**Hand-over after the visit to the machine-tending customer**

They need a six-axis collaborative robot arm that loads machines and does bench work next to people, without a fence. Their shops have no floor space for a caged robot. We expect to build 800 a year.

What it must do:
- Carry 5 kg, tool included, centred at the tool face, at 919 mm reach from the base axis.
- Move every joint at 150°/s or faster. Base and wrist joints turn at least 300° each way, shoulder and elbow at least 120° each way.
- Return to a taught point within ±0.05 mm.
- Weigh no more than 20 kg, because staff carry it from stand to stand.
- Run two shifts a day indoors, in dust and splashes: IP54.

Working with people:
- It must feel a touch anywhere along the arm, and operators will lead it by hand. They want to see its state and give simple commands at the tool end.
- Someone leaning on the wrist pushes it horizontally with up to 150 N. That must not damage it.
- After a stop or a power cut the arm holds its pose. After a stop the gripper must also keep its part.
- Staff must be able to free a trapped person without drive power.
- No cable may run outside the arm.

What it must fit:
- Existing stands with a 200 mm square top plate, bolted from below. Four M8 screws and two 6 mm pins share a 134 mm circle; the pins lie opposite each other, with the screws 45° from them.
- Our controller: 48 V DC, 225 W on average, 20 A at the peak, CAN bus, stop circuit and a battery-backed output.
- Tools to ISO 9409-1-50-4-M6, plugged into an eight-pole M8 socket at the flange that gives 24 V and 0.5 A.

---

**What 5 kg at 919 mm asks of each joint**

Shoulder to elbow and elbow to bend axis are each √(400² + 50²) = 403 mm. With the tool face 103.5 mm beyond the bend axis, the stretched arm is 910 mm long in its own plane. The wrist stands 136 mm to the side, so the reach is √(910² + 136²) = 920 mm.

The payload alone loads the shoulder with 5 × 9.81 × 0.91 = 45 N m. I estimate the links' own weight at another 53 N m, 98 N m in all. The same estimate gives 45 N m at the elbow, 10.3 at the forearm's roll and 5.7 at the bend.

**Gears without play, in three sizes**

A planetary gear with one arc minute of play would let the tool move 920 × 0.00029 = 0.27 mm, five times the allowance. I use strain wave gears.

| Joints | Gear | Average / peak | Motor |
|---|---|---|---|
| Base, shoulder | size 25, 120:1 | 105 / 167 N m | 1.25 N m |
| Elbow | size 20, 100:1 | 49 / 82 N m | 0.75 N m |
| Roll, bend, tool | size 14, 100:1 | 14 / 36 N m | 0.25 N m |

The next smaller gear of these three fails at the shoulder (82 N m peak against 98) and at the elbow (36 against 45). One large size everywhere fails on mass. Its bought gear, motor, bearing and brake weigh 1.6 kg against 0.5 kg for the small set, so three wrist joints would add 3.3 kg.

At 70% gear efficiency the shoulder motor needs 98 / (120 × 0.7) = 1.17 N m of its 1.25. At 3,600 rpm it turns the joint at 180°/s. A crossed roller bearing at each output takes the bending. The large one is allowed about 156 N m in running.

**Feeling a touch**

Motor current would be the simple measure, but gear friction lies between motor and arm and hides a light touch. Each joint therefore gets a torque sensor: a 7075 tube with a 0.6 mm wall between the gear's fixed spline and the housing. At the large gear's peak its shear stress is 167,000 / (2π × 33.8² × 0.6) = 39 MPa, enough strain to read and far below yield. The sensor doesn't turn against its drive board, so its lead never twists.

**One cable through six hollow joints**

Drives in the controller would send 18 motor phases through the base. The bore there is 11 mm inside its PTFE liner, so every joint has its own ring-shaped drive board, and a bundle of 5 mm, or 4 mm beyond the third drive, carries supply and bus from one to the next.

Slip rings aren't needed for one turn each way. The loose cores twist between a clamping bush in the link and a clip on the drive board, about 130 mm apart in the large joints. A full turn shears a core of 1 mm radius by 6.28 × 1 / 130 = 5%.

Three 48 V circuits settle the behaviour at a stop:
- The main supply feeds the motors.
- In running, an enable wire alone feeds brake coils and gate drivers. Opening it closes every brake.
- An auxiliary wire stays on for the logic and the tool's 24 V.

The brakes slip at 192, 80 and 30 N m at the joint, at least 1.7 times the standing load. Four buttons in the foot release base, shoulder, elbow and wrist from the controller's battery.

**Where the joints live**

The shoulder and elbow modules could sit in the column's head and in the elbow. I put both in the upper arm, where one long cover opens both drives and the cable between them. Between the two drives a 4 mm floor closes the cast section under that cover, so the arm doesn't rely on the plastic for strength.

The base module sits in the turning column, which leaves the foot 32 mm high. The stand's screws go into threads from below, since the column's flare covers their circle.

**Hollow links, cast round cores**

The column's head is hollow to about 108 mm behind a 65 mm hatch. A cutter can't reach that room from outside, and a die-casting core can't be drawn from it. Column, upper arm, elbow, forearm and wrist housing are sand-cast in A356 with 3.5 to 4 mm walls, machined at their mouths and painted. The column is about 97 mm across its waist, where even 200 N m gives under 10 MPa.

- Foot, module housings, end covers, coupling, flange ring and tool flange are turned from 6061.
- Motor shafts are blackened C45, to be hardened under the seal and ground. The cable tubes are stainless steel.
- Covers are injection moulded in PC-ABS, which suits their domed shapes at 800 a year.
- Brake shields and the wrist cover's carrier are laser-cut steel.

**Getting a screwdriver to every joint**

The column hatch reaches the shoulder's output screws and the elbow hatch those of the elbow. The forearm's openings at its far end face sideways, so no screwdriver lines up with the roll joint's screws from inside. A turned coupling goes onto that output first, the forearm slides over it, and eight radial M3 screws join them under a blue clip-on ring. The wrist housing opens along a 45° slant, through which it is bolted to the bend joint. Its cover carries three keys and a light ring.

**Keeping dust and splashes out**

A lip seal closes each 0.5 mm gap between links. Foam gaskets of 1.5 mm lie under the covers. Brass sleeves round the cover screws stop them at 1 mm and take the screw load off the plastic.

**Order of assembly and service**

1. Build and calibrate each module on the bench, with its bore cable threaded.
2. Screw module 1 into the column from below and bolt on the foot.
3. Fit modules 2 and 3 to the upper arm and bolt it to the column.
4. Add elbow with module 4, forearm, module 5, wrist housing, module 6 and tool flange.
5. Check the harness, which is plugged joint by joint on the way, and close the covers.

Drives 2, 3 and 6 can be reached by taking covers off, and for drive 6 the carrier too. Drives 1, 4 and 5 come out with their modules, which is the price of small hatches.

**Check against the brief**

- **Reach and payload:** reach met, 920 mm; 5 kg not yet shown. The shoulder stands at 98 of 105 N m and its motor at 1.17 of 1.25, both on estimates, so before release the links must be weighed and the motor's torque and heat measured at full stretch. The controller must soften starts there.
- **Speed:** met, 180°/s.
- **Travel:** met. Base and wrist joints turn ±360°, the shoulder −160° to +150°, the elbow −170° to +140°. At both ends of the elbow's travel the forearm's head clears the column's by at least 69 mm, but there the bend joint can swing the tool into the upper arm, and a shoulder near 95° or −110° brings the folded forearm into the column's body. With the shoulder at 120° the elbow still clears the stand's top by 28 mm, but at both ends of the shoulder's travel it dips below that level. There are no hard stops; the controller alone protects the cables and keeps the arm off itself and its surroundings.
- **Repeatability:** to be tested. One step of the 19-bit output encoder is 0.011 mm at full reach.
- **Mass:** met. The rating is 16.5 kg, and my sum of the pieces is nearer 17.7 kg of the 20 allowed, to be weighed; the rating must then be corrected.
- **Two shifts:** life of gears and twisting cables to be tested.
- **IP54:** to be tested.
- **Touch and hand guiding:** missed on the column, and on most of the arm when it stands straight up; elsewhere sensors fitted, response to be tested. A push on the column straight toward the base axis turns no joint, so it isn't felt. Nor is one along the shoulder axis on the upright arm, save near the elbow, which stands 50 mm off the base axis. The column only turns in place, so I need the buyer's answer before release: may these pushes go unfelt, or must column and arm get a touch-sensitive skin?
- **State and commands at the tool end:** met, by light ring and keys.
- **150 N push:** missed at the tool face while the brakes are closed, otherwise to be tested. With full load and the push at the bend axis, the shoulder sees √(98² + 121²) = 156 N m and the elbow √(45² + 60²) = 75 N m, under their peaks. A push at the tool face makes that 168 and 88 N m, over both peaks, so there the drives must give way; a closed shoulder brake wouldn't, and the elbow's may not, since gear friction adds to its 80 N m. Before release the gears' maker must confirm that they bear 168 and 88 N m as rare, momentary loads; if one doesn't, its joint needs a brake that slips sooner and still holds the arm. The roll joint can see 34 N m: its gear holds 36, but its brake may slip. The base bearing sees about 200 N m and the roll bearing about 50, above their running limits, so their static limits must be confirmed. The roll joint and the wrist cover's mounting need a push test too.
- **Stop and power cut:** met. The brakes close, and after a stop the tool's 24 V stays on.
- **Freeing a person:** met, but someone must hold the arm's weight while a button is pressed. Otherwise it drops, perhaps onto the trapped person, so a yellow label on either side of the buttons tells staff to hold the arm first.
- **No outside cable:** met.
- **Stand:** met. The foot is 149 mm across and its supply socket reaches 83.5 mm from the axis.
- **Controller supply:** 48 V met; so are CAN bus, stop circuit and battery output, which enter by the supply socket's five signal pins. The 225 W average and the 20 A peak are to be tested. Lifting at full stretch and speed takes 98 × 3.14 = 308 W at the joint for a moment.
- **Tool face and socket:** met, with 0.6 A at 24 V.

The model has no touch-sensitive skin, and its shoulder and elbow brakes still slip at 192 and 80 N m.

design.py (build123d, millimetres) builds the pieces and their assembly, and ends with product, the parts list, where each made piece names the folder of its shop programs. Its other words: bodies: what moves as one, the first standing still; joins: how the copies of a body hold; joints: a tree, each at 0 in the pose drawn; couples: gears, screws, belts and cables; cables: drawn only; order: each copy with the way it comes from, and how far; show: about six seconds of the product at work; stands: false if it is held, hung or bolted down; mounted: what a wall, door or bench holds; yearly: how many are made in a year; spec: the ratings, loads, sizes and flows of such a product; drives: what moves each axis; tools: tool points with their payload. Part 1 of 4:

FILE: design.py
"""Six-axis collaborative arm: 5 kg, 919 mm reach, a torque sensor in every joint."""

import functools
import math
from collections import namedtuple

from build123d import *


UP = (Align.CENTER, Align.CENTER, Align.MIN)
DOWN = (Align.CENTER, Align.CENTER, Align.MAX)
X_WAY, Y_WAY, Z_WAY = (1, 0, 0), (0, 1, 0), (0, 0, 1)

# ---------------------------------------------------------------- axes
SHOULDER_HEIGHT = 328
ARM_LENGTH = 400  # upper arm and forearm alike
ELBOW_OFFSET = 50
WRIST_OFFSET = 136
TOOL_FACE = 103.5  # below axis 5
SHOULDER_ANGLE = 30
ELBOW_ANGLE = -60
GAP = 0.5  # between two links
SHOULDER_SEAM = -48  # y of the face that carries each level module
ELBOW_SEAM = -60
WRIST_SEAM = -60
RING_START = 192  # along the forearm, from the elbow
RING_WIDTH = 10

# ---------------------------------------------------------------- skins
WALL = 3.5  # castings
ARM_WALL = 4
COVER_WALL = 2.5  # mouldings
FOOT_R = 74.5
FOOT_HEIGHT = 32
FLARE_LENGTH = 10  # the column's flare shrinks to about a third over this height
RING_R = 44.5
SHOULDER_R = 56.5
ELBOW_R = 54
NECK_R = 43
ARM_SEAM = -106  # y of the seam between the upper arm and its cover

# A head is a barrel about a level joint that ends in a dome. Its lengths count from the joint's seam; fullness 2 is an ellipse, taper 1 a straight cone.
Head = namedtuple("Head", "seam_r widest_r widest_at length fullness blend taper", defaults=(2,))
COLUMN_HEAD = Head(SHOULDER_R, 57.5, 64, 115.5, 2.3, 20)
SHOULDER_HEAD = Head(SHOULDER_R, 59.3, SHOULDER_SEAM - ARM_SEAM, 120, 2, 22)
ARM_HEAD = Head(ELBOW_R, 56, ELBOW_SEAM - ARM_SEAM, 110, 2, 22)
ELBOW_HEAD = Head(ELBOW_R, 55.3, -ELBOW_SEAM - GAP, 123, 2, 22, 1)
FOREARM_HEAD = Head(NECK_R, 42, 70, 159, 3, 22)

# A limb's rows: z, middle in x, half width in x, front and back in y. The corners between rows are rounded.
COLUMN_ROWS = ((60, 0, 57.5, -57.5, 57.5), (140, 0, 53, -53, 53), (220, 0, 45.5, -45.5, 45.5), (300, 0, 57, -47, 59))
ELBOW_ROWS = ((0, -10, 46, -48, 48), (50, -32, 52, -48, 48), (100, -45.5, 48.5, -48, 48), (150, -ELBOW_OFFSET, 46, -46, 46), (RING_START, -ELBOW_OFFSET, RING_R, -RING_R, RING_R))
FOREARM_START = RING_START + RING_WIDTH - ARM_LENGTH  # from axis 5
FOREARM_ROWS = ((FOREARM_START, 0, RING_R, -RING_R, RING_R), (-150, 0, 41, -40.5, 43), (-100, 0, 38.5, -39, 44.5), (-50, 0, 38, -53.5, 54), (0, 0, 35, -58, 62))
# The upper arm's rows follow its spine, which runs straight and then in an arc to the elbow.
ARM_ROWS = ((-50, 0, 60.3, -162, -60), (10, 0, 60.3, -162, -60), (100, 0, 48.5, -154, -61), (200, 0, 48.5, -150, -63), (300, 0, 47, -151, -64), (400, 0, 56, -161, -64), (460, 0, 56, -161, -64))
ARM_FULLNESS = 2.4
ARM_STRAIGHT = 230
ARM_ARC_R = ((ARM_LENGTH - ARM_STRAIGHT) ** 2 + ELBOW_OFFSET**2) / (2 * ELBOW_OFFSET)
ARM_SPINE = ARM_STRAIGHT + ARM_ARC_R * math.asin((ARM_LENGTH - ARM_STRAIGHT) / ARM_ARC_R)

WRIST_BOTTOM = -67  # from axis 5
WRIST_ROWS = [(43.7, WRIST_BOTTOM), (44.6, -38), (44.1, 0), (43, 36), (41.4, 69)]  # radius, height
WRIST_SHOULDER = [(38.7, 73.5), (37.4, 78.5)]  # the hollow step under the light ring
WRIST_NECK_ROOT = 41
WRIST_BLEND = 17
WRIST_SLANT = 45  # the cover's seam rises toward the neck
WRIST_SEAM_HEIGHT = 17  # on axis 6

UPPER_ARM = Pos(0, 0, SHOULDER_HEIGHT) * Rot(0, SHOULDER_ANGLE, 0)
ELBOW = UPPER_ARM * Pos(ELBOW_OFFSET, 0, ARM_LENGTH) * Rot(0, ELBOW_ANGLE, 0)
FOREARM = ELBOW * Pos(-ELBOW_OFFSET, 0, ARM_LENGTH)
WRIST = FOREARM * Pos(0, -WRIST_OFFSET, 0) * Rot(0, -SHOULDER_ANGLE - ELBOW_ANGLE, 0)


# ---------------------------------------------------------------- lofting
# Each "form" tells how far a point lies outside a surface; with a wall, outside the room behind that wall.
def rounded_max(a, b, size):
    return max(a, b) + max(size - abs(a - b), 0) ** 3 / (6 * size**2)


@functools.cache
def row_at(rows, z):
    """The limb's sizes at height z."""
    size = min(b[0] - a[0] for a, b in zip(rows, rows[1:]))
    rates = [[(v - u) / (b[0] - a[0]) for u, v in zip(a, b)] for a, b in zip(rows, rows[1:])]
    turns = [rounded_max(z - row[0], 0, size) for row in rows[1:-1]]
    return [rows[0][i] + rates[0][i] * (z - rows[0][0]) + sum((q[i] - p[i]) * t for p, q, t in zip(rates, rates[1:], turns)) for i in range(1, 5)]


def ease(t):
    t = min(max(t, 0), 1)
    return t * t * (3 - 2 * t)


def limb_form(rows, x, y, z, wall, fullness=2, widest=None):
    middle, half, front, back = row_at(rows, z)
    widest = (front + back) / 2 if widest is None else widest
    deep = (widest - front if y < widest else back - widest) - wall
    return ((abs((x - middle) / (half - wall)) ** fullness + abs((y - widest) / deep) ** fullness) ** (1 / fullness) - 1) * (half - wall)


def with_head(limb, head, radius, depth, wall, share=1):
    """Blends a head into a limb. The blend runs out at the seam, which stays a true circle."""
    r = head.widest_r + (head.seam_r - head.widest_r) * max(1 - depth / head.widest_at, 0) ** head.taper - wall
    dome = max(depth - head.widest_at, 0) / (head.length - head.widest_at - wall)
    barrel = (((radius / r) ** head.fullness + dome**head.fullness) ** (1 / head.fullness) - 1) * r
    return -rounded_max(-barrel, -limb, max(share * head.blend * (1 - max(1 - depth / head.blend, 0) ** 2), 0.1))


def column_form(x, y, z, wall):
    flare = (FOOT_R - row_at(COLUMN_ROWS, FOOT_HEIGHT + GAP)[1]) * math.exp((FOOT_HEIGHT + GAP - z) / FLARE_LENGTH)
    limb = rounded_max(limb_form(COLUMN_ROWS, x, y, z, wall) - flare, z - SHOULDER_HEIGHT + 10, 30)
    return with_head(limb, COLUMN_HEAD, math.hypot(x, z - SHOULDER_HEIGHT), y - SHOULDER_SEAM - GAP, wall) if z > COLUMN_ROWS[1][0] else limb


def arm_point(along, aside=0):
    """x and z of a point beside the upper arm's spine."""
    turn = max(along - ARM_STRAIGHT, 0) / ARM_ARC_R
    return ARM_ARC_R - (ARM_ARC_R - aside) * math.cos(turn), min(along, ARM_STRAIGHT) + (ARM_ARC_R - aside) * math.sin(turn)


def arm_form(x, y, z, wall):
    along = z if z < ARM_STRAIGHT else ARM_STRAIGHT + ARM_ARC_R * math.atan2(z - ARM_STRAIGHT, ARM_ARC_R - x)
    limb = limb_form(ARM_ROWS, math.dist((x, z), arm_point(min(max(along, 0), ARM_SPINE))), y, along, wall, ARM_FULLNESS, ARM_SEAM)
    if y < ARM_SEAM:
        return limb
    inward = ease((y - ARM_SEAM) / 25)
    if z < ARM_LENGTH / 2:
        return with_head(limb, SHOULDER_HEAD, math.hypot(x, z), SHOULDER_SEAM - y, wall, inward * ease(along / 50))
    return with_head(limb, ARM_HEAD, math.hypot(x - ELBOW_OFFSET, z - ARM_LENGTH), ELBOW_SEAM - y, wall, inward * ease((ARM_SPINE - along) / 50))


def elbow_form(x, y, z, wall):
    return with_head(rounded_max(limb_form(ELBOW_ROWS, x, y, z, wall), -5 - z, 30), ELBOW_HEAD, math.hypot(x, z), y - ELBOW_SEAM - GAP, wall)


def forearm_form(x, y, z, wall):
    return with_head(rounded_max(limb_form(FOREARM_ROWS, x, y, z, wall), z + 5, 20), FOREARM_HEAD, math.hypot(x, z), y - WRIST_SEAM, wall)


def fan(middle, start, crotch, seam, side, count, crowding=1):
    """Section planes that start square to the limb at height start, and swing about the crotch until they lie in the seam. A tight blend needs them crowded there."""
    planes, way = [], math.copysign(1, crotch - start)
    for k in range(count + 1):
        t = 1 - (1 - k / count) ** crowding
        z, swing = crotch + (start - crotch) * (1 - t) ** 2, math.pi / 2 * t**2.5
        across = Vector(0, side * math.cos(swing), way * math.sin(swing))
        inside = Vector(0, seam, z) + across * 50
        planes.append((inside + Vector(middle(inside.Z), 0, 0), across))
    return planes


def skin_point(form, wall, start, way):
    """Where a ray from a point inside leaves the form."""
    near, far, line = 0, 10, list(zip(start, way.normalized()))
    outside = lambda s: form(*(p + s * w for p, w in line), wall) > 0
    while not outside(far):
        near, far = far, far + 10
    for _ in range(18):
        near, far = (near, (near + far) / 2) if outside((near + far) / 2) else ((near + far) / 2, far)
    return start + way.normalized() * near


def outline(form, wall, centre, across, points=32):
    """The closed outline of a form in the plane through centre that holds across and X."""
    edge, spans = functools.partial(skin_point, form, wall), []
    for way in (across, Vector(1, 0, 0), across):
        a, b = edge(centre, way), edge(centre, -way)
        centre = (a + b) / 2
        spans.append((a - b) * math.copysign(1, across.Y or 1) if way is across else a - b)
    turns = [2 * math.pi * k / points for k in range(points)]
    spots = [edge(centre, spans[2] * math.cos(t) + spans[1] * math.sin(t)) for t in turns]
    spots, step = spots * 2, points // 4
    way = lambda k: ((spots[k + 1] - spots[k - 1]) * 8 - spots[k + 2] + spots[k - 2]) / 12
    # Four quarters, tangent but of unlike pace at their joins, so that the loft pairs them corner to corner.
    return Wire([Edge.make_spline(spots[k : k + step + 1], [way(k), way(k + step) * 1.01], parameters=list(range(step + 1)), scale=False) for k in range(step // 2, points, step)])


def skin(form, planes, wall):
    return Solid.make_loft([outline(form, wall, *plane) for plane in planes])


@functools.cache
def column_skin(wall=0):
    flare = [(Vector(0, 0, FOOT_HEIGHT + GAP + 0.5 * k * (k + 3)), Vector(0, 1, 0)) for k in range(10)]
    return skin(column_form, flare + fan(lambda z: 0, 98, SHOULDER_HEIGHT - SHOULDER_R - 4, SHOULDER_SEAM + GAP, 1, 30), wall)


@functools.cache
def arm_skin(wall=0):
    lower = fan(lambda z: arm_point(z)[0], ARM_LENGTH / 2, SHOULDER_R + 4, SHOULDER_SEAM, -1, 26, 1.3)
    upper = fan(lambda z: arm_point(z)[0], ARM_LENGTH / 2, ARM_LENGTH - ELBOW_R - 4, ELBOW_SEAM, -1, 26, 1.3)
    return skin(arm_form, lower[:0:-1] + upper, wall)


@functools.cache
def elbow_skin(wall=0):
    return skin(elbow_form, fan(lambda z: row_at(ELBOW_ROWS, z)[0], RING_START, ELBOW_R + 8, ELBOW_SEAM + GAP, 1, 34, 1.3), wall)


@functools.cache
def forearm_skin(wall=0):
    return skin(forearm_form, fan(lambda z: 0, FOREARM_START, -NECK_R - 4, WRIST_SEAM, 1, 34), wall)


@functools.cache
def wrist_barrel(wall=0):
    side = [(r - wall, z) for r, z in WRIST_ROWS]
    step = [(r - wall, z - wall * share) for (r, z), share in zip(WRIST_SHOULDER, (0.5, 1))]
    with BuildPart() as barrel:
        with BuildSketch(Plane.XZ.rotated((0, 0, 200))):
            with BuildLine():
                Spline(*side)
                ThreePointArc(side[-1], *step)
                Polyline(step[-1], (0, step[-1][1]), (0, WRIST_BOTTOM), side[0])
            make_face()
        revolve(axis=Axis.Z)
    return barrel.part


@functools.cache
def wrist_skin(wall=0):
    with BuildPart() as tee:
        add(wrist_barrel(wall))
        with Locations(Plane((0, 0, 0), x_dir=(0, 0, -1), z_dir=(0, 1, 0))):
            Cone(WRIST_NECK_ROOT - wall, NECK_R - wall, WRIST_OFFSET + WRIST_SEAM - GAP, align=UP)
        fillet([e for e in tee.edges(Select.NEW) if e.geom_type == GeomType.BSPLINE], WRIST_BLEND + wall)
    return tee.part


# ---------------------------------------------------------------- turned profiles and holes
PITCH = {2: 0.4, 2.5: 0.45, 3: 0.5, 4: 0.7, 5: 0.8, 6: 1, 8: 1.25}
TAP_DRILL = {2: 1.6, 2.5: 2.05, 3: 2.5, 4: 3.3, 5: 4.2, 6: 5, 8: 6.8}
CLEARANCE = {2.5: 2.9, 3: 3.4, 4: 4.5, 5: 5.5, 6: 6.6}
CAP_HEAD = {2.5: (4.5, 2), 3: (5.5, 2.5), 4: (7, 3), 5: (8.5, 4), 6: (10, 5)}  # ISO 4762: head and key
BUTTON_HEAD = {2.5: (4.7, 1.5, 1.5), 3: (5.7, 1.65, 2)}  # ISO 7380: head, height and key
SUNK_HEAD = 6.72  # ISO 10642 M3
INSERT_D, INSERT_LENGTH = 4, 6  # heat-set, M3
PILOT_PLAY = 0.02  # on the radius, off the spigot
GEAR_PLAY = 0.005  # on the radius: the pilots that centre the three parts of a gear, H6 / h5
SLIDE_PLAY = 0.01  # on the radius: the loose ring of a ball bearing, and the encoders' hubs
GLUE_PLAY = 0.02  # on the radius
PRESS = 0.01  # on the diameter of the tight ring of a ball bearing; on the radius of a dowel hole
EDGE = 0.3  # broken edges
LEAD_IN = 0.5

Bore = namedtuple("Bore", "at along d depth tap thread sink reamed pitch", defaults=(0, 0, 0, False, 0))


def polar(radius, angle, z=0):
    return Vector(radius * math.cos(math.radians(angle)), radius * math.sin(math.radians(angle)), z)


def spaced(count, first=0):
    return [first + 360 * k / count for k in range(count)]


def plain(radius, angles, z, way, d, depth, **more):
    """A bolt circle, drilled along z."""
    return [Bore(polar(radius, a, z), Vector(0, 0, way), d, depth, **more) for a in angles]


def tapped(radius, angles, z, way, size, thread):
    return plain(radius, angles, z, way, TAP_DRILL[size], thread + math.ceil(6 * PITCH[size]) / 2, tap=size, thread=thread)


def moved(frame, bores):
    return [b._replace(at=(frame * Pos(b.at)).position, along=(Rot(*frame.orientation) * Pos(b.along)).position) for b in bores]


def chamfered(profile):
    """The corners (r, z) of a half section; a third number chamfers that corner."""
    corners = []
    for before, (r, z, *size), after in zip(profile[-1:] + profile[:-1], profile, profile[1:] + profile[:1]):
        ways = [Vector(p[0] - r, p[1] - z).normalized() * size[0] for p in (before, after)] if size else [Vector()]
        corners += [(r + w.X, z + w.Y) for w in ways]
    return corners


def half_section(profile):
    with BuildSketch(Plane.XZ) as sketch:
        with BuildLine():
            Polyline(*chamfered(profile), close=True)
        make_face()
    return sketch.sketch


def revolved(profile):
    with BuildPart() as body:
        revolve(half_section(profile), Axis.Z)
    return body.part


def ring_profile(bore, outside, z0, z1, edge=0):
    return [(d / 2, z, edge) if edge else (d / 2, z) for d, z in ((bore, z0), (outside, z0), (outside, z1), (bore, z1))]


@functools.cache
def bore_shape(d, depth, tap, thread, sink):
    mouth = [(sink / 2, -0.5), (sink / 2, 0), (d / 2, (sink - d) / 2)] if sink else [((tap or d) / 2, -0.5)]
    threaded = [(tap / 2, thread), (d / 2, thread)] if tap else []
    return revolved([(0, -0.5), *mouth, *threaded, (d / 2, depth), (0, depth + 0.3 * d)])


def drill(bores):
    add([Plane(b.at, z_dir=b.along) * bore_shape(b.d, b.depth, b.tap, b.thread, b.sink) for b in bores], mode=Mode.SUBTRACT)


# ---------------------------------------------------------------- joint modules
# z runs from the output face to the drive board. Ball bearings: bore, outside, width.
Gear = namedtuple("Gear", "size ratio pitch_d outside width cup circle screw screws length boss boss_bore boss_t boss_circle boss_screw boss_screws boss_length cam_length rated peak grams")
Motor = namedtuple("Motor", "stator_d gap_d rotor_bore rim overhang nose_bearing seal_d tail_bearing tube_bearing tube_bore cam_circle cam_screw brake_d brake_circle lead_r board_d board_hole output_ring_d cable lead spring_t code_face set_screw_z standoff")
Output = namedtuple("Output", "plate plate_d width body_d circle screw length wall dowel hub_d holes")

# From the brake's back: code_face of both optical encoder rings, 2 under the chips that read them, and set_screw_z of the motor's ring.
BIG_MOTOR = Motor(70, 51, 40, 2, 5, (35, 44, 5), 42, (30, 37, 4), (15, 24, 5), 12, 29.5, 3, 68, 60, 30.5, 78, 16, 30, 5, 5.5, 0.45, 5, 2.7, 7)
SMALL_MOTOR = Motor(50, 35, 26, 1.6, 4, (25, 32, 4), 30, (20, 27, 4), (10, 15, 4), 8, 20, 2.5, 48, 41, 21.5, 59, 12, 25, 4, 3.5, 0.3, 7, 3.5, 9)
AIR_GAP = 0.6
SEAL_WIDTH = 3
LIP_PRESS = 0.25  # on the radius
BALL_SHARE = 0.28  # a ball's diameter, of the difference between a bearing's diameters
SPRING_ROOM, SPRING_WIDTH = 1.5, 1.8  # the wave spring behind the tail bearing
RETAINER_THICKNESS, RETAINER_WIDTH = 0.6, 1.8  # the spiral ring before the nose bearing
RETAINER_GROOVE = (0.7, 0.4)  # width and depth, as its maker gives them
BRAKE_LENGTH = 11.5
BRAKE_SCREW_SEAT = 7.5
NOTCH_WIDTH = 14  # for the leads, in brake and shield
SHIELD_THICKNESS = 0.91
CODE_WIDTH = 4
SET_SCREW_D, SET_SCREW_LENGTH = 2, 3
BOARD_THICKNESS = 1.6
SHAFT_FLAT = 0.8
GROOVE_DEPTH = 1.2  # for an O-ring of 1.5
FACE_GROOVE = (1.4, 0.75)  # width and depth, for an O-ring of 1
BEARING_SPIGOT, SPLINE_PILOT, BOSS_PILOT = 3, 2.5, 2  # how far the output bearing and the circular spline reach into the sensor, and the flexspline into the bearing
SENSOR_WALL = 0.6  # gives about 1 mV/V at the gear's peak torque
GAUGE_SLOT_WIDTH, GAUGE_SLOT_DEPTH, GAUGE_SLOT_R = 12, 10.5, 2.2  # the torque sensor's lead leaves by it, plug first
CLOCK_PIN_D, CLOCK_PIN_LENGTH = 3, 16  # runs through bearing, sensor and housing into the link
RUBBER_PRESS = 0.1  # on the radius: seals and bushes
GRIP = 0.6  # a clamping bush's bore is so much under its cable
FOOT_BUSH, FLANGE_BUSH = 5, 4  # short, for the cable turns just under them
LINER_WALL, LINER_PRESS = 0.5, 0.1  # PTFE, in each cable tube; the press is on the diameter
LEDGE = 8  # the wall of a link that a module is screwed to
SUNK = 15.5  # a small module's flange lies this deep in its link

OUTPUT_ANGLES = spaced(8, 22.5)
FLANGE_SCREW_ANGLES = spaced(2)
DOWEL_ANGLE = 90
FLAT_ANGLE = 90
CAM_ANGLES = spaced(4, 45)
COVER_ANGLES = spaced(4, 45)
BRAKE_ANGLES = spaced(3, 30)
STANDOFF_ANGLES = spaced(3, 60)
MOTOR_LEAD, BRAKE_LEAD, GAUGE_LEAD = LEAD_ANGLES = spaced(3)


class Module:
    """The diameters and stations of one size of joint."""

    def __init__(self, name, gear, motor, stack, output, body_d):
        self.name, self.gear, self.motor, self.stack, self.output, self.body_d = name, gear, motor, stack, output, body_d
        self.pilot_d, self.bolt_r, self.flange_d = body_d + 2, body_d / 2 + 4, body_d + 14
        self.front_bore, self.rear_d = gear.outside + 3, motor.stator_d + 10
        self.mouth_d = self.front_bore + 1  # the sensor's O-ring passes the lead's slot in it unsqueezed
        self.sensor_bore = round(gear.pitch_d + 3.4)
        self.waist_d = self.sensor_bore + 2 * SENSOR_WALL
        self.spigot_d = self.sensor_bore + 7
        self.gap_seal_d = output.body_d + 6
        self.own_angles = spaced(output.holes)[::4]  # these screws hold the module together
        self.link_angles = [a for a in spaced(output.holes) if a not in self.own_angles]
        self.pin_angle = 180 / output.holes  # pin and slot each lie between two screws
        self.slot_angle = self.pin_angle + max(a for a in spaced(output.holes) if a <= GAUGE_LEAD)
        self.bearing_end = output.plate + 0.5 + output.width
        self.head_face = self.bearing_end - 4
        self.boss_face = self.bearing_end - 0.5
        self.sensor_face = self.bearing_end + 3
        self.seat = self.sensor_face + 5.5
        self.lead_hole = self.seat + 2.5
        self.spline_face = self.boss_face + gear.cup
        self.spline_end = self.spline_face + gear.width
        self.waist = (self.sensor_face + 2.5, self.spline_face - (gear.length - gear.width + 1))
        self.groove = (self.waist[1] + 2.5, self.waist[1] + 4.5)
        self.wall_face = self.spline_end + gear.screw + 0.5
        self.nose_face = self.wall_face + 1 + SEAL_WIDTH + 1
        self.retainer_groove = (self.nose_face - RETAINER_GROOVE[0], self.nose_face)
        self.wall_end = self.nose_face + motor.nose_bearing[2]
        self.stack_face = self.wall_end + 1 + motor.overhang
        self.stack_end = self.stack_face + stack
        self.cover_face = self.stack_end + motor.overhang + 1
        self.tail_face = self.cover_face - SPRING_ROOM
        self.housing_end = self.cover_face + 2
        self.brake_face = self.cover_face + 5
        self.brake_end = self.brake_face + BRAKE_LENGTH
        self.shield_end = self.brake_end + SHIELD_THICKNESS
        self.shaft_end = self.brake_end + motor.code_face - 1.4
        self.tube_end = self.brake_end + motor.code_face + 2
        self.board_face = self.shield_end + motor.standoff


# A gear's rated torque is its permitted average; the small one is of the high-torque series, for joint 4 holds the whole wrist out sideways.
# The flexspline's screws hold 1.2 to 1.5 times the peak; the small one's bolt circle is drilled to order, 0.5 over the catalogue's, so that the heads clear the cable tube.
LARGE = Module("Large", Gear(25, 120, 63.5, 85, 10, 22, 75, 4, 12, 16, 40, 20, 4.5, 30, 6, 8, 12, 16, 105, 167, (178, 58, 184)), BIG_MOTOR, 18, Output(4, 64, 14, 80, 52, 5, 20, 8, 4, 19, 16), 92)
MEDIUM = Module("Medium", Gear(20, 100, 50.8, 70, 7.5, 21.5, 62, 3, 12, 12, 32, 16, 4, 24, 5, 8, 10, 12, 49, 82, (115, 42, 93)), BIG_MOTOR, 10, Output(4, 54, 12, 68, 42, 4, 20, 8, 4, 19, 12), 80)
SMALL = Module("Small", Gear(14, 100, 35.56, 50, 6, 17.5, 44, 3, 6, 10, 23, 11, 3.5, 17.5, 4, 6, 8, 10, 14, 36, (42, 18, 30)), SMALL_MOTOR, 8, Output(3, 40, 10, 52, 30, 3, 16, 7, 3, 14, 12), 60)


def housing_profile(m):
    stator_r, (nose, bearing_d, bearing_w) = m.motor.stator_d / 2 + GLUE_PLAY, m.motor.nose_bearing
    seat_r = bearing_d / 2 + SLIDE_PLAY
    step = [(m.body_d / 2, m.wall_face + 3, 1), (m.rear_d / 2, m.wall_face + 3)] if m.body_d > m.rear_d else []
    return [
        (m.mouth_d / 2, m.sensor_face, EDGE), (m.flange_d / 2, m.sensor_face, EDGE), (m.flange_d / 2, m.seat, EDGE),
        (m.pilot_d / 2 - PILOT_PLAY, m.seat), (m.pilot_d / 2 - PILOT_PLAY, m.seat + 2, LEAD_IN), (m.body_d / 2, m.seat + 2), *step,
        (m.rear_d / 2, m.housing_end, LEAD_IN), (stator_r, m.housing_end, EDGE), (stator_r, m.stack_face),
        (stator_r - m.motor.rim, m.stack_face), (stator_r - m.motor.rim, m.wall_end),
        (seat_r, m.wall_end, EDGE), (seat_r, m.wall_end - bearing_w), (m.motor.seal_d / 2, m.wall_end - bearing_w, EDGE), (m.motor.seal_d / 2, m.wall_face + 1),
        (nose / 2 + 1, m.wall_face + 1), (nose / 2 + 1, m.wall_face), (m.front_bore / 2, m.wall_face), (m.front_bore / 2, m.groove[0]), (m.mouth_d / 2, m.groove[0] - 1),
    ]


def housing_bores(m):
    return [
        *plain(m.bolt_r, m.link_angles, m.sensor_face, 1, CLEARANCE[3], 6.5),
        *tapped(m.bolt_r, m.own_angles, m.sensor_face, 1, 3, 6.5),
        *tapped(m.rear_d / 2 - 2.5, COVER_ANGLES, m.housing_end, -1, 2.5, 7),
        *plain(m.bolt_r, [m.pin_angle], m.sensor_face, 1, CLOCK_PIN_D - 2 * PRESS, 7, reamed=True),
    ]


def gauge_slot(m):
    """The middle of the slot's closed end, with its x toward the axis. The flange stays whole, and the slot opens inside the link."""
    return Pos(polar(m.pilot_d / 2 + LEAD_IN, m.slot_angle, m.sensor_face)) * Rot(0, 0, m.slot_angle + 180)


def make_housing(m):
    with BuildPart() as housing:
        revolve(half_section(housing_profile(m)), Axis.Z)
        drill(housing_bores(m))
        with BuildSketch(gauge_slot(m)):
            RectangleRounded(GAUGE_SLOT_WIDTH, GAUGE_SLOT_WIDTH, GAUGE_SLOT_R, align=(Align.MIN, Align.CENTER))
        extrude(amount=GAUGE_SLOT_DEPTH, mode=Mode.SUBTRACT)
    return housing.part


def sensor_profile(m, grooved=True):
    """A thin torsion tube between two flanges: it carries the circular spline's reaction to the housing."""
    bore_r, rear_r, spigot_r, floor_r = m.sensor_bore / 2, m.gear.outside / 2 + 1, m.spigot_d / 2, m.front_bore / 2 - GROOVE_DEPTH
    pilot_r, recess, spline_r = m.mouth_d / 2 - GEAR_PLAY, m.bearing_end + BEARING_SPIGOT + 0.2, m.gear.outside / 2 + GEAR_PLAY
    waist = [(pilot_r, m.waist[0], EDGE), (m.waist_d / 2, m.waist[0]), (m.waist_d / 2, m.waist[1]), (rear_r, m.waist[1])]
    groove = [(rear_r, m.groove[0]), (floor_r, m.groove[0]), (floor_r, m.groove[1]), (rear_r, m.groove[1])]
    return [
        (bore_r, recess), (spigot_r, recess), (spigot_r, m.bearing_end, EDGE),
        (m.flange_d / 2, m.bearing_end, EDGE), (m.flange_d / 2, m.sensor_face, EDGE),
        (pilot_r, m.sensor_face), *(waist + groove if grooved else [(pilot_r, m.waist[0] - EDGE), (rear_r, m.waist[0] - EDGE + pilot_r - rear_r)]),
        (rear_r, m.spline_face + SPLINE_PILOT, EDGE), (spline_r, m.spline_face + SPLINE_PILOT, EDGE), (spline_r, m.spline_face), (bore_r, m.spline_face, EDGE),
    ]


def sensor_bores(m):
    return [
        *plain(m.bolt_r, spaced(m.output.holes), m.bearing_end, 1, CLEARANCE[3], 4),
        *plain(m.bolt_r, [m.pin_angle], m.bearing_end, 1, CLOCK_PIN_D + 2 * PRESS, 4.5, reamed=True),
        *tapped(m.gear.circle / 2, spaced(m.gear.screws), m.spline_face, -1, m.gear.screw, m.spline_face - m.waist[1] + 1.5),
    ]


def make_torque_sensor(m):
    with BuildPart() as sensor:
        revolve(half_section(sensor_profile(m)), Axis.Z)
        drill(sensor_bores(m))
    return sensor.part


def shaft_seats(m):
    """The radii of the nose, the tail and the two seats inside."""
    return (m.motor.nose_bearing[0] + PRESS) / 2, (m.motor.tail_bearing[0] + PRESS) / 2, (m.motor.tube_bearing[1] - PRESS) / 2


def retainer_floor_r(motor):
    return motor.nose_bearing[0] / 2 - RETAINER_GROOVE[1]


def shaft_profile(m, grooved=True):
    (nose_r, tail_r, seat_r), rotor_r, width = shaft_seats(m), m.motor.rotor_bore / 2 - GLUE_PLAY, m.motor.tube_bearing[2]
    bore_r, floor_r, (front, back) = m.motor.tube_bearing[1] / 2 - 0.75, retainer_floor_r(m.motor), m.retainer_groove
    groove = [(nose_r, front), (floor_r, front), (floor_r, back), (nose_r, back)] if grooved else []
    return [
        (seat_r, m.spline_end, EDGE), (nose_r, m.spline_end, LEAD_IN), *groove, (nose_r, m.wall_end), (nose_r + 1, m.wall_end), (nose_r + 1, m.wall_end + 2),
        (m.motor.rotor_bore / 2 + 1.5, m.wall_end + 2, EDGE), (m.motor.rotor_bore / 2 + 1.5, m.stack_face), (rotor_r, m.stack_face), (rotor_r, m.stack_end + 1, LEAD_IN),
        (tail_r + 1, m.stack_end + 1), (tail_r + 1, m.tail_face), (tail_r, m.tail_face), (tail_r, m.shaft_end, EDGE),
        (seat_r, m.shaft_end, EDGE), (seat_r, m.shaft_end - width), (bore_r, m.shaft_end - width), (bore_r, m.spline_end + 2 + width), (seat_r, m.spline_end + 2 + width),
    ]


def shaft_bores(m):
    return tapped(m.motor.cam_circle / 2, CAM_ANGLES, m.spline_end, 1, m.motor.cam_screw, m.gear.cam_length - m.gear.width + 1.5)


def make_motor_shaft(m):
    tail = m.motor.tail_bearing[0]
    with BuildPart() as shaft:
        revolve(half_section(shaft_profile(m)), Axis.Z)
        drill(shaft_bores(m))
        with Locations(polar(tail - SHAFT_FLAT, FLAT_ANGLE, m.brake_face + 0.5)):  # the flat that drives the brake's hub and takes the encoder's set screw
            Box(tail, tail, 2 * BRAKE_LENGTH, align=UP, mode=Mode.SUBTRACT)
    return shaft.part


def end_cover_profile(m):
    """Its z counts from the face toward the motor. The tail bearing slides in it, and a wave spring pushes it toward the nose bearing."""
    spigot_r, brake_r, seat_r, width = m.motor.stator_d / 2, m.motor.brake_d / 2 + 0.05, m.motor.tail_bearing[1] / 2 + SLIDE_PLAY, m.motor.tail_bearing[2]
    return [
        (seat_r, -SPRING_ROOM, EDGE), (seat_r + 3, -SPRING_ROOM, EDGE), (seat_r + 3, 0), (spigot_r, 0, LEAD_IN), (spigot_r, 2), (m.rear_d / 2, 2, EDGE), (m.rear_d / 2, 6, EDGE),
        (brake_r, 6, EDGE), (brake_r, 5), (seat_r - 2, 5), (seat_r - 2, width), (seat_r, width),
    ]


def end_cover_bores(m):
    return [
        *plain(m.rear_d / 2 - 2.5, COVER_ANGLES, 6, -1, CLEARANCE[2.5], 5),
        *tapped(m.motor.brake_circle / 2, BRAKE_ANGLES, 5, -1, 2.5, 6),
    ]


def lead_notch(motor):
    """The closed end and the width of the notch that the motor's lead is laid into, with its plug on."""
    width = motor.lead + 1
    return Rot(0, 0, MOTOR_LEAD) * Pos(motor.lead_r - width / 2, 0, 0), width


def make_end_cover(m):
    end, width = lead_notch(m.motor)
    with BuildPart() as cover:
        revolve(half_section(end_cover_profile(m)), Axis.Z)
        drill(end_cover_bores(m))
        with BuildSketch(end):
            SlotOverall(m.motor.lead_r, width, align=(Align.MIN, Align.CENTER))
        extrude(amount=BRAKE_LENGTH, both=True, mode=Mode.SUBTRACT)
    return cover.part


def output_flange_profile(m):
    o, tube_r = m.output, m.motor.tube_bearing[0] / 2
    return [
        (tube_r + 0.6, 0), (o.plate_d / 2 - PILOT_PLAY, 0, LEAD_IN), (o.plate_d / 2 - PILOT_PLAY, o.plate, EDGE), (o.hub_d / 2 - PILOT_PLAY, o.plate),
        (o.hub_d / 2 - PILOT_PLAY, o.plate + 3, LEAD_IN), (tube_r + GLUE_PLAY, o.plate + 3, EDGE), (tube_r + GLUE_PLAY, 1.5, EDGE), (tube_r + 0.6, 1.5),
    ]


def output_flange_bores(m):
    o = m.output
    return [
        *plain(o.circle / 2, OUTPUT_ANGLES, 0, 1, CLEARANCE[o.screw], o.plate + 1),
        *plain(o.circle / 2, FLANGE_SCREW_ANGLES, 0, 1, CLEARANCE[3], o.plate + 1, sink=SUNK_HEAD + 0.2),
        *plain(o.circle / 2, [DOWEL_ANGLE], 0, 1, o.dowel - 2 * PRESS, o.plate + 2, reamed=True),
    ]


def make_output_flange(m):
    with BuildPart() as flange:
        revolve(half_section(output_flange_profile(m)), Axis.Z)
        drill(output_flange_bores(m))
    return flange.part


def cable_tube_profile(m):
    """It guards the cable from the motor shaft, and brings the output's angle back to the drive board. It slides through both of its bearings."""
    r, bore_r = m.motor.tube_bearing[0] / 2 - SLIDE_PLAY, m.motor.tube_bore / 2
    return [(bore_r, 0.1, EDGE), (r + 0.5, 0.1, EDGE), (r + 0.5, 1.5), (r, 1.5), (r, m.tube_end, EDGE), (bore_r, m.tube_end, EDGE)]


def make_cable_tube(m):
    with BuildPart() as tube:
        revolve(half_section(cable_tube_profile(m)), Axis.Z)
    return tube.part


def lead_notches(motor):
    with BuildSketch() as notches:
        with PolarLocations(motor.lead_r - 4.5, len(LEAD_ANGLES)):
            Rectangle(20, NOTCH_WIDTH, align=(Align.MIN, Align.CENTER))
    return notches.sketch


def make_shield(motor):
    """With the motor's encoder ring close over it, it keeps the linings' dust from the optics."""
    with BuildPart() as shield:
        with BuildSketch():
            Circle(motor.brake_d / 2)
            Circle(motor.tail_bearing[0] / 2 + 2.5, mode=Mode.SUBTRACT)
            add(lead_notches(motor), mode=Mode.SUBTRACT)
            with PolarLocations(motor.brake_circle / 2, len(STANDOFF_ANGLES), STANDOFF_ANGLES[0]):
                Circle(CLEARANCE[2.5] / 2, mode=Mode.SUBTRACT)
        extrude(amount=SHIELD_THICKNESS)
    return shield.part


def make_drive_board(motor):
    with BuildPart() as board:
        with BuildSketch():
            Circle(motor.board_d / 2)
            Circle(motor.board_hole / 2, mode=Mode.SUBTRACT)
            with PolarLocations(motor.brake_circle / 2, len(STANDOFF_ANGLES), STANDOFF_ANGLES[0]):
                Circle(2.7 / 2, mode=Mode.SUBTRACT)
            with Locations(*(Pos(polar(radius, angle)) * Rot(0, 0, angle) for kind, angle, radius, _ in board_sockets(motor).values() if kind == "Power")):
                with Locations(*POWER_PINS):
                    Circle(POWER_PIN_HOLE / 2, mode=Mode.SUBTRACT)
        extrude(amount=BOARD_THICKNESS)
    return board.part


# ---------------------------------------------------------------- bought parts of the modules
def make_output_bearing_outer(m):
    o = m.output
    inner_r, front, spigot_r, spigot_end = o.plate_d / 2 - 0.9, o.plate + 0.5, m.spigot_d / 2 - GEAR_PLAY, m.bearing_end + BEARING_SPIGOT
    groove_r, groove_floor = spigot_r + FACE_GROOVE[0], m.bearing_end - FACE_GROOVE[1]
    with BuildPart() as ring:
        revolve(half_section([
            (inner_r, front), (o.body_d / 2, front, LEAD_IN), (o.body_d / 2, m.head_face), (m.flange_d / 2, m.head_face, EDGE), (m.flange_d / 2, m.bearing_end),
            (groove_r, m.bearing_end), (groove_r, groove_floor), (spigot_r, groove_floor),
            (spigot_r, spigot_end, EDGE), (m.sensor_bore / 2, spigot_end), (m.sensor_bore / 2, m.bearing_end), (inner_r, m.bearing_end),
        ]), Axis.Z)
        drill(plain(m.bolt_r, spaced(o.holes), m.head_face, 1, CLEARANCE[3], 5) + plain(m.bolt_r, [m.pin_angle], m.head_face, 1, CLOCK_PIN_D + 2 * PRESS, 5))
    return ring.part


def output_bearing_bores(m):
    o = m.output
    return [
        *tapped(o.circle / 2, OUTPUT_ANGLES, o.plate, 1, o.screw, o.length - o.wall - o.plate + 1.5),
        *tapped(o.circle / 2, FLANGE_SCREW_ANGLES, o.plate, 1, 3, 6.5),
        *tapped(m.gear.boss_circle / 2, spaced(m.gear.boss_screws), m.boss_face, -1, m.gear.boss_screw, m.gear.boss_length - m.gear.boss_t + 1),
        *plain(o.circle / 2, [DOWEL_ANGLE], o.plate, 1, o.dowel, 5),
    ]


def make_output_bearing_inner(m):
    o, bore_r, boss_r, rim = m.output, m.gear.boss_bore / 2, m.gear.boss / 2 + GEAR_PLAY, m.boss_face + BOSS_PILOT
    groove_r, groove_floor = o.hub_d / 2 + FACE_GROOVE[0], o.plate + FACE_GROOVE[1]  # its O-ring seals the gear's grease against the output flange
    hub = [(o.hub_d / 2, o.plate + 3.5), (o.hub_d / 2, groove_floor), (groove_r, groove_floor), (groove_r, o.plate)]
    with BuildPart() as ring:
        revolve(half_section([
            *hub, (o.plate_d / 2 - 1, o.plate, EDGE), (o.plate_d / 2 - 1, rim, EDGE), (boss_r, rim, EDGE), (boss_r, m.boss_face),
            (min(bore_r, 8), m.boss_face), (min(bore_r, 8), o.plate + 3.5),
        ]), Axis.Z)
        drill([b._replace(depth=b.thread + 0.1) if b.tap else b for b in output_bearing_bores(m)])
    return ring.part


def make_circular_spline(m):
    g = m.gear
    with BuildPart() as spline:
        revolve(half_section(ring_profile(g.pitch_d + 0.1, g.outside, m.spline_face, m.spline_end, LEAD_IN)), Axis.Z)  # the fine teeth are drawn smooth
        drill(plain(g.circle / 2, spaced(g.screws), m.spline_end, -1, CLEARANCE[g.screw], g.width))
    return spline.part


def make_flexspline(m):
    g, r, floor, wall = m.gear, m.gear.pitch_d / 2 - 0.1, m.boss_face + BOSS_PILOT + 0.5, 0.5
    with BuildPart() as cup:
        revolve(half_section([
            (g.boss_bore / 2, m.boss_face), (g.boss / 2, m.boss_face, EDGE), (g.boss / 2, floor), (r - 0.3, floor, 1.5), (r - 0.3, m.spline_face - 1), (r, m.spline_face), (r, m.spline_end),
            (r - 0.3 - wall, m.spline_end), (r - 0.3 - wall, floor + wall, 1.3), (g.boss / 2, floor + wall), (g.boss / 2, m.boss_face + g.boss_t), (g.boss_bore / 2, m.boss_face + g.boss_t),
        ]), Axis.Z)
        drill(plain(g.boss_circle / 2, spaced(g.boss_screws), m.boss_face + g.boss_t, -1, CLEARANCE[g.boss_screw], g.boss_t))
    return cup.part


def make_wave_generator(m):
    r, spigot_r, front, balls = m.gear.pitch_d / 2 - 1, shaft_seats(m)[2] - GEAR_PLAY, m.spline_face + 0.3, 0.41 * m.gear.pitch_d
    with BuildPart() as cam:
        revolve(half_section([
            (spigot_r - 0.9, front), (r, front, EDGE), (r, m.spline_end, EDGE),
            (balls + 1, m.spline_end), (balls + 1, m.spline_end - 1.5), (balls - 1, m.spline_end - 1.5), (balls - 1, m.spline_end),
            (spigot_r, m.spline_end), (spigot_r, m.spline_end + 2, EDGE), (spigot_r - 0.9, m.spline_end + 2),
        ]), Axis.Z)
        drill(plain(m.motor.cam_circle / 2, CAM_ANGLES, front, 1, CLEARANCE[m.motor.cam_screw], m.gear.width - 0.3))
    return cam.part


def make_gauge_strip(m):
    with BuildPart() as strip:
        revolve(half_section(ring_profile(m.waist_d, m.waist_d + 0.8, m.waist[0] + 0.5, m.waist[1] - 0.5)), Axis.Z, 330)
    return strip.part


def make_stator(m):
    with BuildPart() as stack:
        revolve(half_section(ring_profile(m.motor.gap_d, m.motor.stator_d, m.stack_face, m.stack_end, EDGE)), Axis.Z)
        with Locations((0, 0, m.stack_face)):
            with PolarLocations((m.motor.gap_d + m.motor.stator_d) / 4 - 1, 18):
                Box((m.motor.stator_d - m.motor.gap_d) / 2 - 4, 3.5, m.stack, align=UP, mode=Mode.SUBTRACT)
    return stack.part


def make_winding(m):
    bore, outside = m.motor.gap_d + 1, m.motor.stator_d - 2 * m.motor.rim - 1
    with BuildPart() as winding:
        with Locations((0, 0, m.stack_face)):
            with PolarLocations((m.motor.gap_d + m.motor.stator_d) / 4 - 1, 18):
                Box((m.motor.stator_d - m.motor.gap_d) / 2 - 4.2, 3.3, m.stack, align=UP)
        revolve(half_section(ring_profile(bore, outside, m.stack_face - m.motor.overhang, m.stack_face, 0.4)), Axis.Z)
        revolve(half_section(ring_profile(bore, outside, m.stack_end, m.stack_end + m.motor.overhang, 0.4)), Axis.Z)
    return winding.part


def make_rotor(m):
    with BuildPart() as rotor:
        revolve(half_section(ring_profile(m.motor.rotor_bore, m.motor.gap_d - 2 * AIR_GAP, m.stack_face, m.stack_end, EDGE)), Axis.Z)
    return rotor.part


def ball_track(bore, outside, width, play=0):
    return Pos(0, 0, width / 2) * make_o_ring((bore + outside) / 2 - BALL_SHARE * (outside - bore) - play, BALL_SHARE * (outside - bore) + play)


def make_bearing_outer(bore, outside, width):
    """The outer ring with its balls and shields."""
    race_r, r = bore / 2 + 0.15 * (outside - bore) + 0.05, outside / 2
    land_r = r - 0.15 * (outside - bore)
    with BuildPart() as ring:
        revolve(half_section([(race_r, 0.3), (land_r, 0.3), (land_r, 0), (r, 0, EDGE), (r, width, EDGE), (land_r, width), (land_r, width - 0.3), (race_r, width - 0.3)]), Axis.Z)
        add(ball_track(bore, outside, width))
    return ring.part


def make_bearing_inner(bore, outside, width):
    land_r = bore / 2 + 0.15 * (outside - bore)
    with BuildPart() as ring:
        revolve(half_section([(bore / 2, 0, EDGE), (land_r, 0), (land_r, width), (bore / 2, width, EDGE)]), Axis.Z)
        add(ball_track(bore, outside, width, 0.1), mode=Mode.SUBTRACT)
    return ring.part


def make_wave_spring(motor):
    """Three waves; it is drawn 0.1 into the bearing and the cover that it presses on."""
    outside_r, wave = motor.tail_bearing[1] / 2 - 0.2, (SPRING_ROOM + 0.2 - motor.spring_t) / 2
    rims = [Edge.make_spline([polar(r, a, wave * (1 + math.cos(math.radians(3 * a))) - 0.1) for a in spaced(36)], periodic=True) for r in (outside_r - SPRING_WIDTH, outside_r)]
    with BuildPart() as spring:
        extrude(Face.make_surface_from_curves(*rims), motor.spring_t, dir=Z_WAY)
    return spring.part


def make_retainer(motor):
    """Its two turns are drawn as one closed ring"""
    floor_r = retainer_floor_r(motor)
    return make_ring(2 * floor_r, 2 * (floor_r + RETAINER_WIDTH), RETAINER_THICKNESS)


def make_lip_seal(bore, outside):
    """Its back stands on z = 0, and its lip points up, toward what it keeps out."""
    r, big = bore / 2, outside / 2 + RUBBER_PRESS
    with BuildPart() as seal:
        revolve(half_section([(big, 0, EDGE), (big, SEAL_WIDTH, EDGE), (big - 1, SEAL_WIDTH), (big - 1, 1), (r + 1, 1), (r + 0.6, SEAL_WIDTH - 0.5), (r - LIP_PRESS, SEAL_WIDTH - 0.8), (r + 0.4, 0)]), Axis.Z)
    return seal.part


def make_bush(hole, bore, length):
    with BuildPart() as bush:
        revolve(half_section(ring_profile(bore, hole + 2 * RUBBER_PRESS, 0, length, EDGE)), Axis.Z)
    return bush.part


def make_liner(m):
    """It ends flush with the output's encoder ring, so that the cable meets no turning metal."""
    bore = m.motor.tube_bore
    with BuildPart() as liner:
        revolve(half_section(ring_profile(bore - 2 * LINER_WALL, bore + LINER_PRESS, 0, m.tube_end + 0.5, 0.2)), Axis.Z)
    return liner.part


def make_o_ring(bore, cord):
    with BuildPart() as ring:
        Torus((bore + cord) / 2, cord / 2)
    return ring.part


def brake_bores(motor):
    return tapped(motor.brake_circle / 2, STANDOFF_ANGLES, BRAKE_LENGTH, -1, 2.5, 6)


def make_brake_body(motor):
    """Pressure plate, armature and coil body, as sold on their spacers."""
    r, bore_r, slot_r = motor.brake_d / 2, motor.tail_bearing[0] / 2 + 2.5, motor.lead_r - 5
    with BuildPart() as brake:
        revolve(half_section([
            (bore_r, 0), (r, 0, EDGE), (r, 1.5), (r - 1, 1.5), (r - 1, 3.2), (r, 3.2), (r, 4.6), (r - 0.6, 4.6), (r - 0.6, 4.9), (r, 4.9), (r, BRAKE_LENGTH, EDGE),
            (bore_r, BRAKE_LENGTH), (bore_r, 3.2), (slot_r, 3.2), (slot_r, 1.5), (bore_r, 1.5),
        ]), Axis.Z)
        extrude(lead_notches(motor), BRAKE_LENGTH, mode=Mode.SUBTRACT)
        with Locations((0, 0, BRAKE_LENGTH)):
            with PolarLocations(motor.brake_circle / 2, len(BRAKE_ANGLES), BRAKE_ANGLES[0]):
                CounterBoreHole(CLEARANCE[2.5] / 2, 2.5, BRAKE_LENGTH - BRAKE_SCREW_SEAT)
        drill(brake_bores(motor))
    return brake.part


def make_brake_disc(motor):
    """Its hub slides onto the shaft's flat, and the motor's encoder ring keeps it there."""
    r, disc_r = motor.tail_bearing[0] / 2 + GLUE_PLAY, motor.lead_r - 5.4
    with BuildPart() as disc:
        revolve(half_section([(0, 0.5), (r + 2, 0.5), (r + 2, 1.6), (disc_r, 1.6), (disc_r, 3.1), (r + 2, 3.1), (r + 2, 7), (0, 7)]), Axis.Z)
        with BuildSketch():
            Circle(r)
            with Locations((0, 2 * r - SHAFT_FLAT)):
                Rectangle(2 * r, 2 * r, mode=Mode.SUBTRACT)
        extrude(amount=BRAKE_LENGTH, mode=Mode.SUBTRACT)
    return disc.part


def motor_ring_r(motor):
    return motor.output_ring_d / 2 + 0.5 + CODE_WIDTH


def output_hub_r(motor):
    return motor.tube_bearing[0] / 2 - SLIDE_PLAY + SET_SCREW_LENGTH


def motor_ring_bore(motor):
    """The tapped hole of a ring's set screw, from the outside to the face that the screw bears on."""
    reach = motor_ring_r(motor) - motor.tail_bearing[0] / 2 + SHAFT_FLAT
    return Bore(polar(motor_ring_r(motor), FLAT_ANGLE, motor.set_screw_z), polar(-1, FLAT_ANGLE), TAP_DRILL[SET_SCREW_D], reach + 1, SET_SCREW_D, reach)


def output_ring_bore(motor):
    return Bore(polar(output_hub_r(motor), FLAT_ANGLE, motor.code_face + 1.05), polar(-1, FLAT_ANGLE), TAP_DRILL[SET_SCREW_D], SET_SCREW_LENGTH + 1, SET_SCREW_D, SET_SCREW_LENGTH)


def make_motor_encoder_ring(motor):
    """Its z counts from the brake's back; the hub stops on the brake's hub."""
    r, rim_r, hub_end, back, step = motor.tail_bearing[0] / 2 + SLIDE_PLAY, motor_ring_r(motor), 7 - BRAKE_LENGTH, SHIELD_THICKNESS + 0.3, motor.code_face - 1.3
    with BuildPart() as ring:
        revolve(half_section([(r, hub_end, EDGE), (r + 1.5, hub_end), (r + 1.5, back), (rim_r, back), (rim_r, motor.code_face), (rim_r - CODE_WIDTH, motor.code_face), (rim_r - CODE_WIDTH, step), (r, step)]), Axis.Z)
        drill([motor_ring_bore(motor)])
    return ring.part

def make_output_encoder_ring(motor):
    """Its hub stops on the end of the cable tube."""
    r, rim_r, hub_r, bore_r, face = motor.tube_bearing[0] / 2, motor.output_ring_d / 2, output_hub_r(motor), motor.tube_bore / 2, motor.code_face
    with BuildPart() as ring:
        revolve(half_section([
            (r, face - 1, EDGE), (rim_r, face - 1), (rim_r, face), (hub_r, face), (hub_r, face + 2.5), (bore_r, face + 2.5, EDGE), (bore_r, face + 2), (r, face + 2),
        ]), Axis.Z)
        drill([output_ring_bore(motor)._replace(thread=SET_SCREW_LENGTH + 0.2)])
    return ring.part


# ---------------------------------------------------------------- connectors and fasteners
Connector = namedtuple("Connector", "width depth height mated")
POWER_CONNECTOR = Connector(12, 8, 6, 11)  # three power and eight signal poles
SIGNAL_CONNECTOR = Connector(10, 4.5, 4, 7.5)  # eight poles at 1.0
BORE_SOCKET_ANGLE, LINK_SOCKET_ANGLE, CAP_SOCKET_ANGLE = 90, 270, 140
POWER_PINS, POWER_PIN_HOLE = [(-1.3, y) for y in (-3.6, 0, 3.6)], 1.8
INLINE_LENGTH, INLINE_REACH = 14, 11  # a socket on a lead, and how far its middle lies from the screw of its tab
INLINE_MOUTH = Plane((INLINE_REACH, INLINE_LENGTH / 2 - POWER_CONNECTOR.height, POWER_CONNECTOR.depth / 2), x_dir=Z_WAY, z_dir=Y_WAY).location
TAB_THICKNESS = 2
Clip = namedtuple("Clip", "reach width screw")
ARM_CLIP, BORE_CLIP = Clip(8, 8, 3), Clip(6, 5, 2.5)
CLIP_WALL = 1
CLIP_POST_D, CLIP_POST = 5.1, 5  # the threaded spacer that is soldered to each drive board


def keyway(c, tight=0):
    """The mating outline, with one corner cut off so that the plug fits one way only."""
    with BuildSketch() as mouth:
        Rectangle(c.depth - 1.6 + tight, c.width - 1.6 + tight)
        chamfer(mouth.vertices().sort_by_distance((c.depth, c.width))[0], 1)
    return mouth.sketch


def make_socket(c):
    with BuildPart() as socket:
        Box(c.depth, c.width, c.height, align=UP)
        extrude(Pos(0, 0, 1) * keyway(c), c.height, mode=Mode.SUBTRACT)
    return socket.part


def make_plug(c):
    with BuildPart() as plug:
        extrude(Pos(0, 0, 1.2) * keyway(c, 0.04), c.height - 1.2)
        with Locations((0, 0, c.height)):
            Box(c.depth, c.width, c.mated - c.height, align=UP)
        chamfer(plug.edges().group_by(Axis.Z)[-1], LEAD_IN)
    return plug.part


def make_inline_socket():
    c = POWER_CONNECTOR
    with BuildPart() as socket:
        with Locations((1, 0, 0)):
            Box(INLINE_REACH - 1, 8, TAB_THICKNESS, align=UP)
        Hole(CLEARANCE[4] / 2)
        with Locations((INLINE_REACH, 0, 0)):
            Box(c.width, INLINE_LENGTH, c.depth, align=UP)
        extrude(INLINE_MOUTH * Pos(0, 0, 1) * keyway(c), c.height, mode=Mode.SUBTRACT)
    return socket.part


def make_cable_clip(cable, size):
    """Its screw draws the loop shut on the cable."""
    r = cable / 2
    with BuildPart() as clip:
        Box(size.width + 1, size.width, TAB_THICKNESS, align=UP)
        with BuildSketch(Plane.XZ):
            with Locations((size.reach, r + CLIP_WALL)):
                Circle(r + CLIP_WALL)
            Rectangle(size.reach, TAB_THICKNESS, align=(Align.MIN, Align.MIN))
            with Locations((size.reach, r + CLIP_WALL)):
                Circle(r - RUBBER_PRESS, mode=Mode.SUBTRACT)
        extrude(amount=size.width / 2, both=True)
        Hole(CLEARANCE[size.screw] / 2)
    return clip.part


def clip_post_spot(motor):
    """The clip holds the bore's cable just before its plug."""
    return BORE_CLIP.reach, bus_socket_r(motor) - POWER_CONNECTOR.depth / 2 - BORE_CLIP.width / 2 - 1


def bus_socket_r(motor):
    """The pins come through the board outside the motor's encoder ring."""
    return motor_ring_r(motor) + 3.5


def board_sockets(motor):
    """Each socket of a drive board: kind, angle, radius and side."""
    return {
        "bore": ("Power", BORE_SOCKET_ANGLE, bus_socket_r(motor), 1), "link": ("Power", LINK_SOCKET_ANGLE, bus_socket_r(motor), 1), "cap": ("Signal", CAP_SOCKET_ANGLE, motor.lead_r, 1),
        "motor": ("Power", MOTOR_LEAD, motor.lead_r, -1), "brake": ("Signal", BRAKE_LEAD, motor.lead_r, -1), "gauge": ("Signal", GAUGE_LEAD, motor.lead_r, -1),
    }


def key_socket(key, top, depth):
    with BuildSketch(Plane.XY.offset(top)) as hexagon:
        RegularPolygon(key / 2, 6, major_radius=False)
    extrude(hexagon.sketch, -depth, mode=Mode.SUBTRACT)


def make_cap_screw(d, length):
    head, key = CAP_HEAD[d]
    with BuildPart() as screw:
        revolve(half_section([(0, -length), (d / 2, -length, EDGE), (d / 2, 0), (head / 2, 0), (head / 2, d, d / 10), (0, d)]), Axis.Z)
        key_socket(key, d, d / 2)
    return screw.part


def make_sunk_screw(length):
    with BuildPart() as screw:
        revolve(half_section([(0, -length), (1.5, -length, EDGE), (1.5, 1.5 - SUNK_HEAD / 2), (SUNK_HEAD / 2, 0), (0, 0)]), Axis.Z)
        key_socket(2, 0, 1.1)
    return screw.part


def make_button_screw(d, length):
    head, height, key = BUTTON_HEAD[d]
    with BuildPart() as screw:
        revolve(half_section([(0, -length), (d / 2, -length, EDGE), (d / 2, 0), (head / 2, 0), (head / 2, 0.3), (0.4 * head, 2 / 3 * height), (0.65 * key, height), (0, height)]), Axis.Z)
        key_socket(key, height, 1)
    return screw.part


def make_set_screw():
    with BuildPart() as screw:
        revolve(half_section([(0, -SET_SCREW_LENGTH), (SET_SCREW_D / 2, -SET_SCREW_LENGTH, EDGE), (SET_SCREW_D / 2, 0), (0, 0)]), Axis.Z)
        key_socket(0.9, 0, 1.2)
    return screw.part


def make_tapping_screw():
    with BuildPart() as screw:
        revolve(half_section([(0, -9.5), (0.2, -9.5), (1.1, -7.7), (1.1, 0), (2.1, 0), (2.1, 1.1), (1.4, 1.8), (0, 1.8)]), Axis.Z)
        with Locations((0, 0, 1.8)):
            Box(2.2, 0.5, 1, align=DOWN, mode=Mode.SUBTRACT)
            Box(0.5, 2.2, 1, align=DOWN, mode=Mode.SUBTRACT)
    return screw.part


def make_insert():
    with BuildPart() as insert:
        revolve(half_section(ring_profile(3, INSERT_D, -INSERT_LENGTH, 0)), Axis.Z)
    return insert.part


def make_ring(bore, outside, thickness):
    """A flat gasket or sealing washer."""
    with BuildPart() as ring:
        with BuildSketch():
            Circle(outside / 2)
            Circle(bore / 2, mode=Mode.SUBTRACT)
        extrude(amount=thickness)
    return ring.part


def make_dowel(d, length):
    with BuildPart() as pin:
        revolve(half_section([(0, 0), (d / 2, 0, EDGE), (d / 2, length, EDGE), (0, length)]), Axis.Z)
    return pin.part


def make_standoff(d, flats, length, stud, thread):
    with BuildPart() as standoff:
        with BuildSketch():
            RegularPolygon(flats / 2, 6, major_radius=False)
        extrude(amount=length)
        Cylinder(d / 2, stud, align=DOWN)
        with Locations((0, 0, length)):
            Hole(d / 2, thread)
    return standoff.part


# ---------------------------------------------------------------- where the modules sit
def level(x, y, z, way):
    """A module's frame on a level axis; its link socket points along z for way -1, and against it for way 1."""
    return Plane((x, y, z), x_dir=(-1, 0, 0), z_dir=(0, way, 0)).location


SMALL_SEAM = SMALL.seat - SUNK  # where a small module's link ends, from its output face
BASE_OUTPUT = 30
MODULE_1 = Pos(0, 0, BASE_OUTPUT)  # in the column, and its output in the foot
MODULE_2 = level(0, SHOULDER_SEAM + LARGE.seat, 0, -1)  # in the upper arm
OUTPUT_2 = Pos(0, 0, SHOULDER_HEIGHT) * MODULE_2  # in the column
OUTPUT_3 = level(0, ELBOW_SEAM + MEDIUM.seat, 0, -1)  # in the elbow
MODULE_3 = Pos(ELBOW_OFFSET, 0, ARM_LENGTH) * OUTPUT_3 * Rot(0, 0, 150)  # in the upper arm
MODULE_4 = Pos(-ELBOW_OFFSET, 0, RING_START + SMALL_SEAM) * Rot(180, 0, 0)  # in the elbow
OUTPUT_4 = Pos(ELBOW_OFFSET, 0, -ARM_LENGTH) * MODULE_4  # in the forearm
MODULE_5 = level(0, WRIST_SEAM - SMALL_SEAM, 0, 1)  # in the forearm
OUTPUT_5 = Pos(0, WRIST_OFFSET, 0) * MODULE_5  # in the wrist
MODULE_6 = Pos(0, 0, WRIST_BOTTOM - SMALL_SEAM)  # in the wrist, and its output in the flange ring

# Round covers on the far side of the heads. Their z counts outward from the floor of their pocket.
Hatch = namedtuple("Hatch", "skin frame r opening_r screw_r angles")
COLUMN_HATCH = Hatch(column_skin, level(0, 49, SHOULDER_HEIGHT, 1), 44, 32.5, 37.5, tuple(spaced(4, 45)))
ELBOW_HATCH = Hatch(elbow_skin, level(0, 44.5, 0, 1), 37.5, 26.5, 31, tuple(spaced(4, 45)))
FOREARM_HATCH = Hatch(forearm_skin, level(0, 82.5, 0, 1), 30, 19, 23.5, tuple(spaced(3, 90)))
# The in-line sockets of the harness, on the back of an output's wall: in the foot on the wall itself, behind a hatch on a post
Inline = namedtuple("Inline", "angle turn post")
FOOT_INLINE, COLUMN_INLINE, ELBOW_INLINE = Inline(0, 0, 0), Inline(180, 0, 45), Inline(0, 180, 55)
MARK_D, MARK_DEPTH, MARK_INSET = 2, 0.3, 3
HATCH_FLOOR = 6
SPOT_FACE_DEPTH = 1.5
ROOT_R = 2
GASKET = 1.5  # closed-cell foam
SQUEEZED = 1
STOP_R = 2.9  # the flange of the brass sleeve round each cover screw passes the gasket and lands on metal
SLEEVE_D, SLEEVE_BORE = 4.5, 3.2  # the sleeve takes the screw's load, and the plastic only the gasket's
GASKET_WEB = 3.2
DRAFT, RIB_DRAFT = (math.tan(math.radians(a)) for a in (1.5, 0.5))
SCREW_SEAT = 2.5  # plastic under a cover screw's head
SCREW_WELL_R = 3.1
BOSS_R, HATCH_BOSS_R, ARM_BOSS_R = 4.8, 5.4, 5.8
RIB = 4
COLUMN_RIB = (205, 36)  # height and radius of its opening
FOREARM_RIB = (-115, 29)
ARM_RIBS = (140, 260)  # along the spine
ARM_RIB_HOLE = 13
ARM_FLOOR = 4  # closes the upper arm's section under its cover
ARM_WINDOW_R = 43
ARM_SCREW_INSET = 7.5
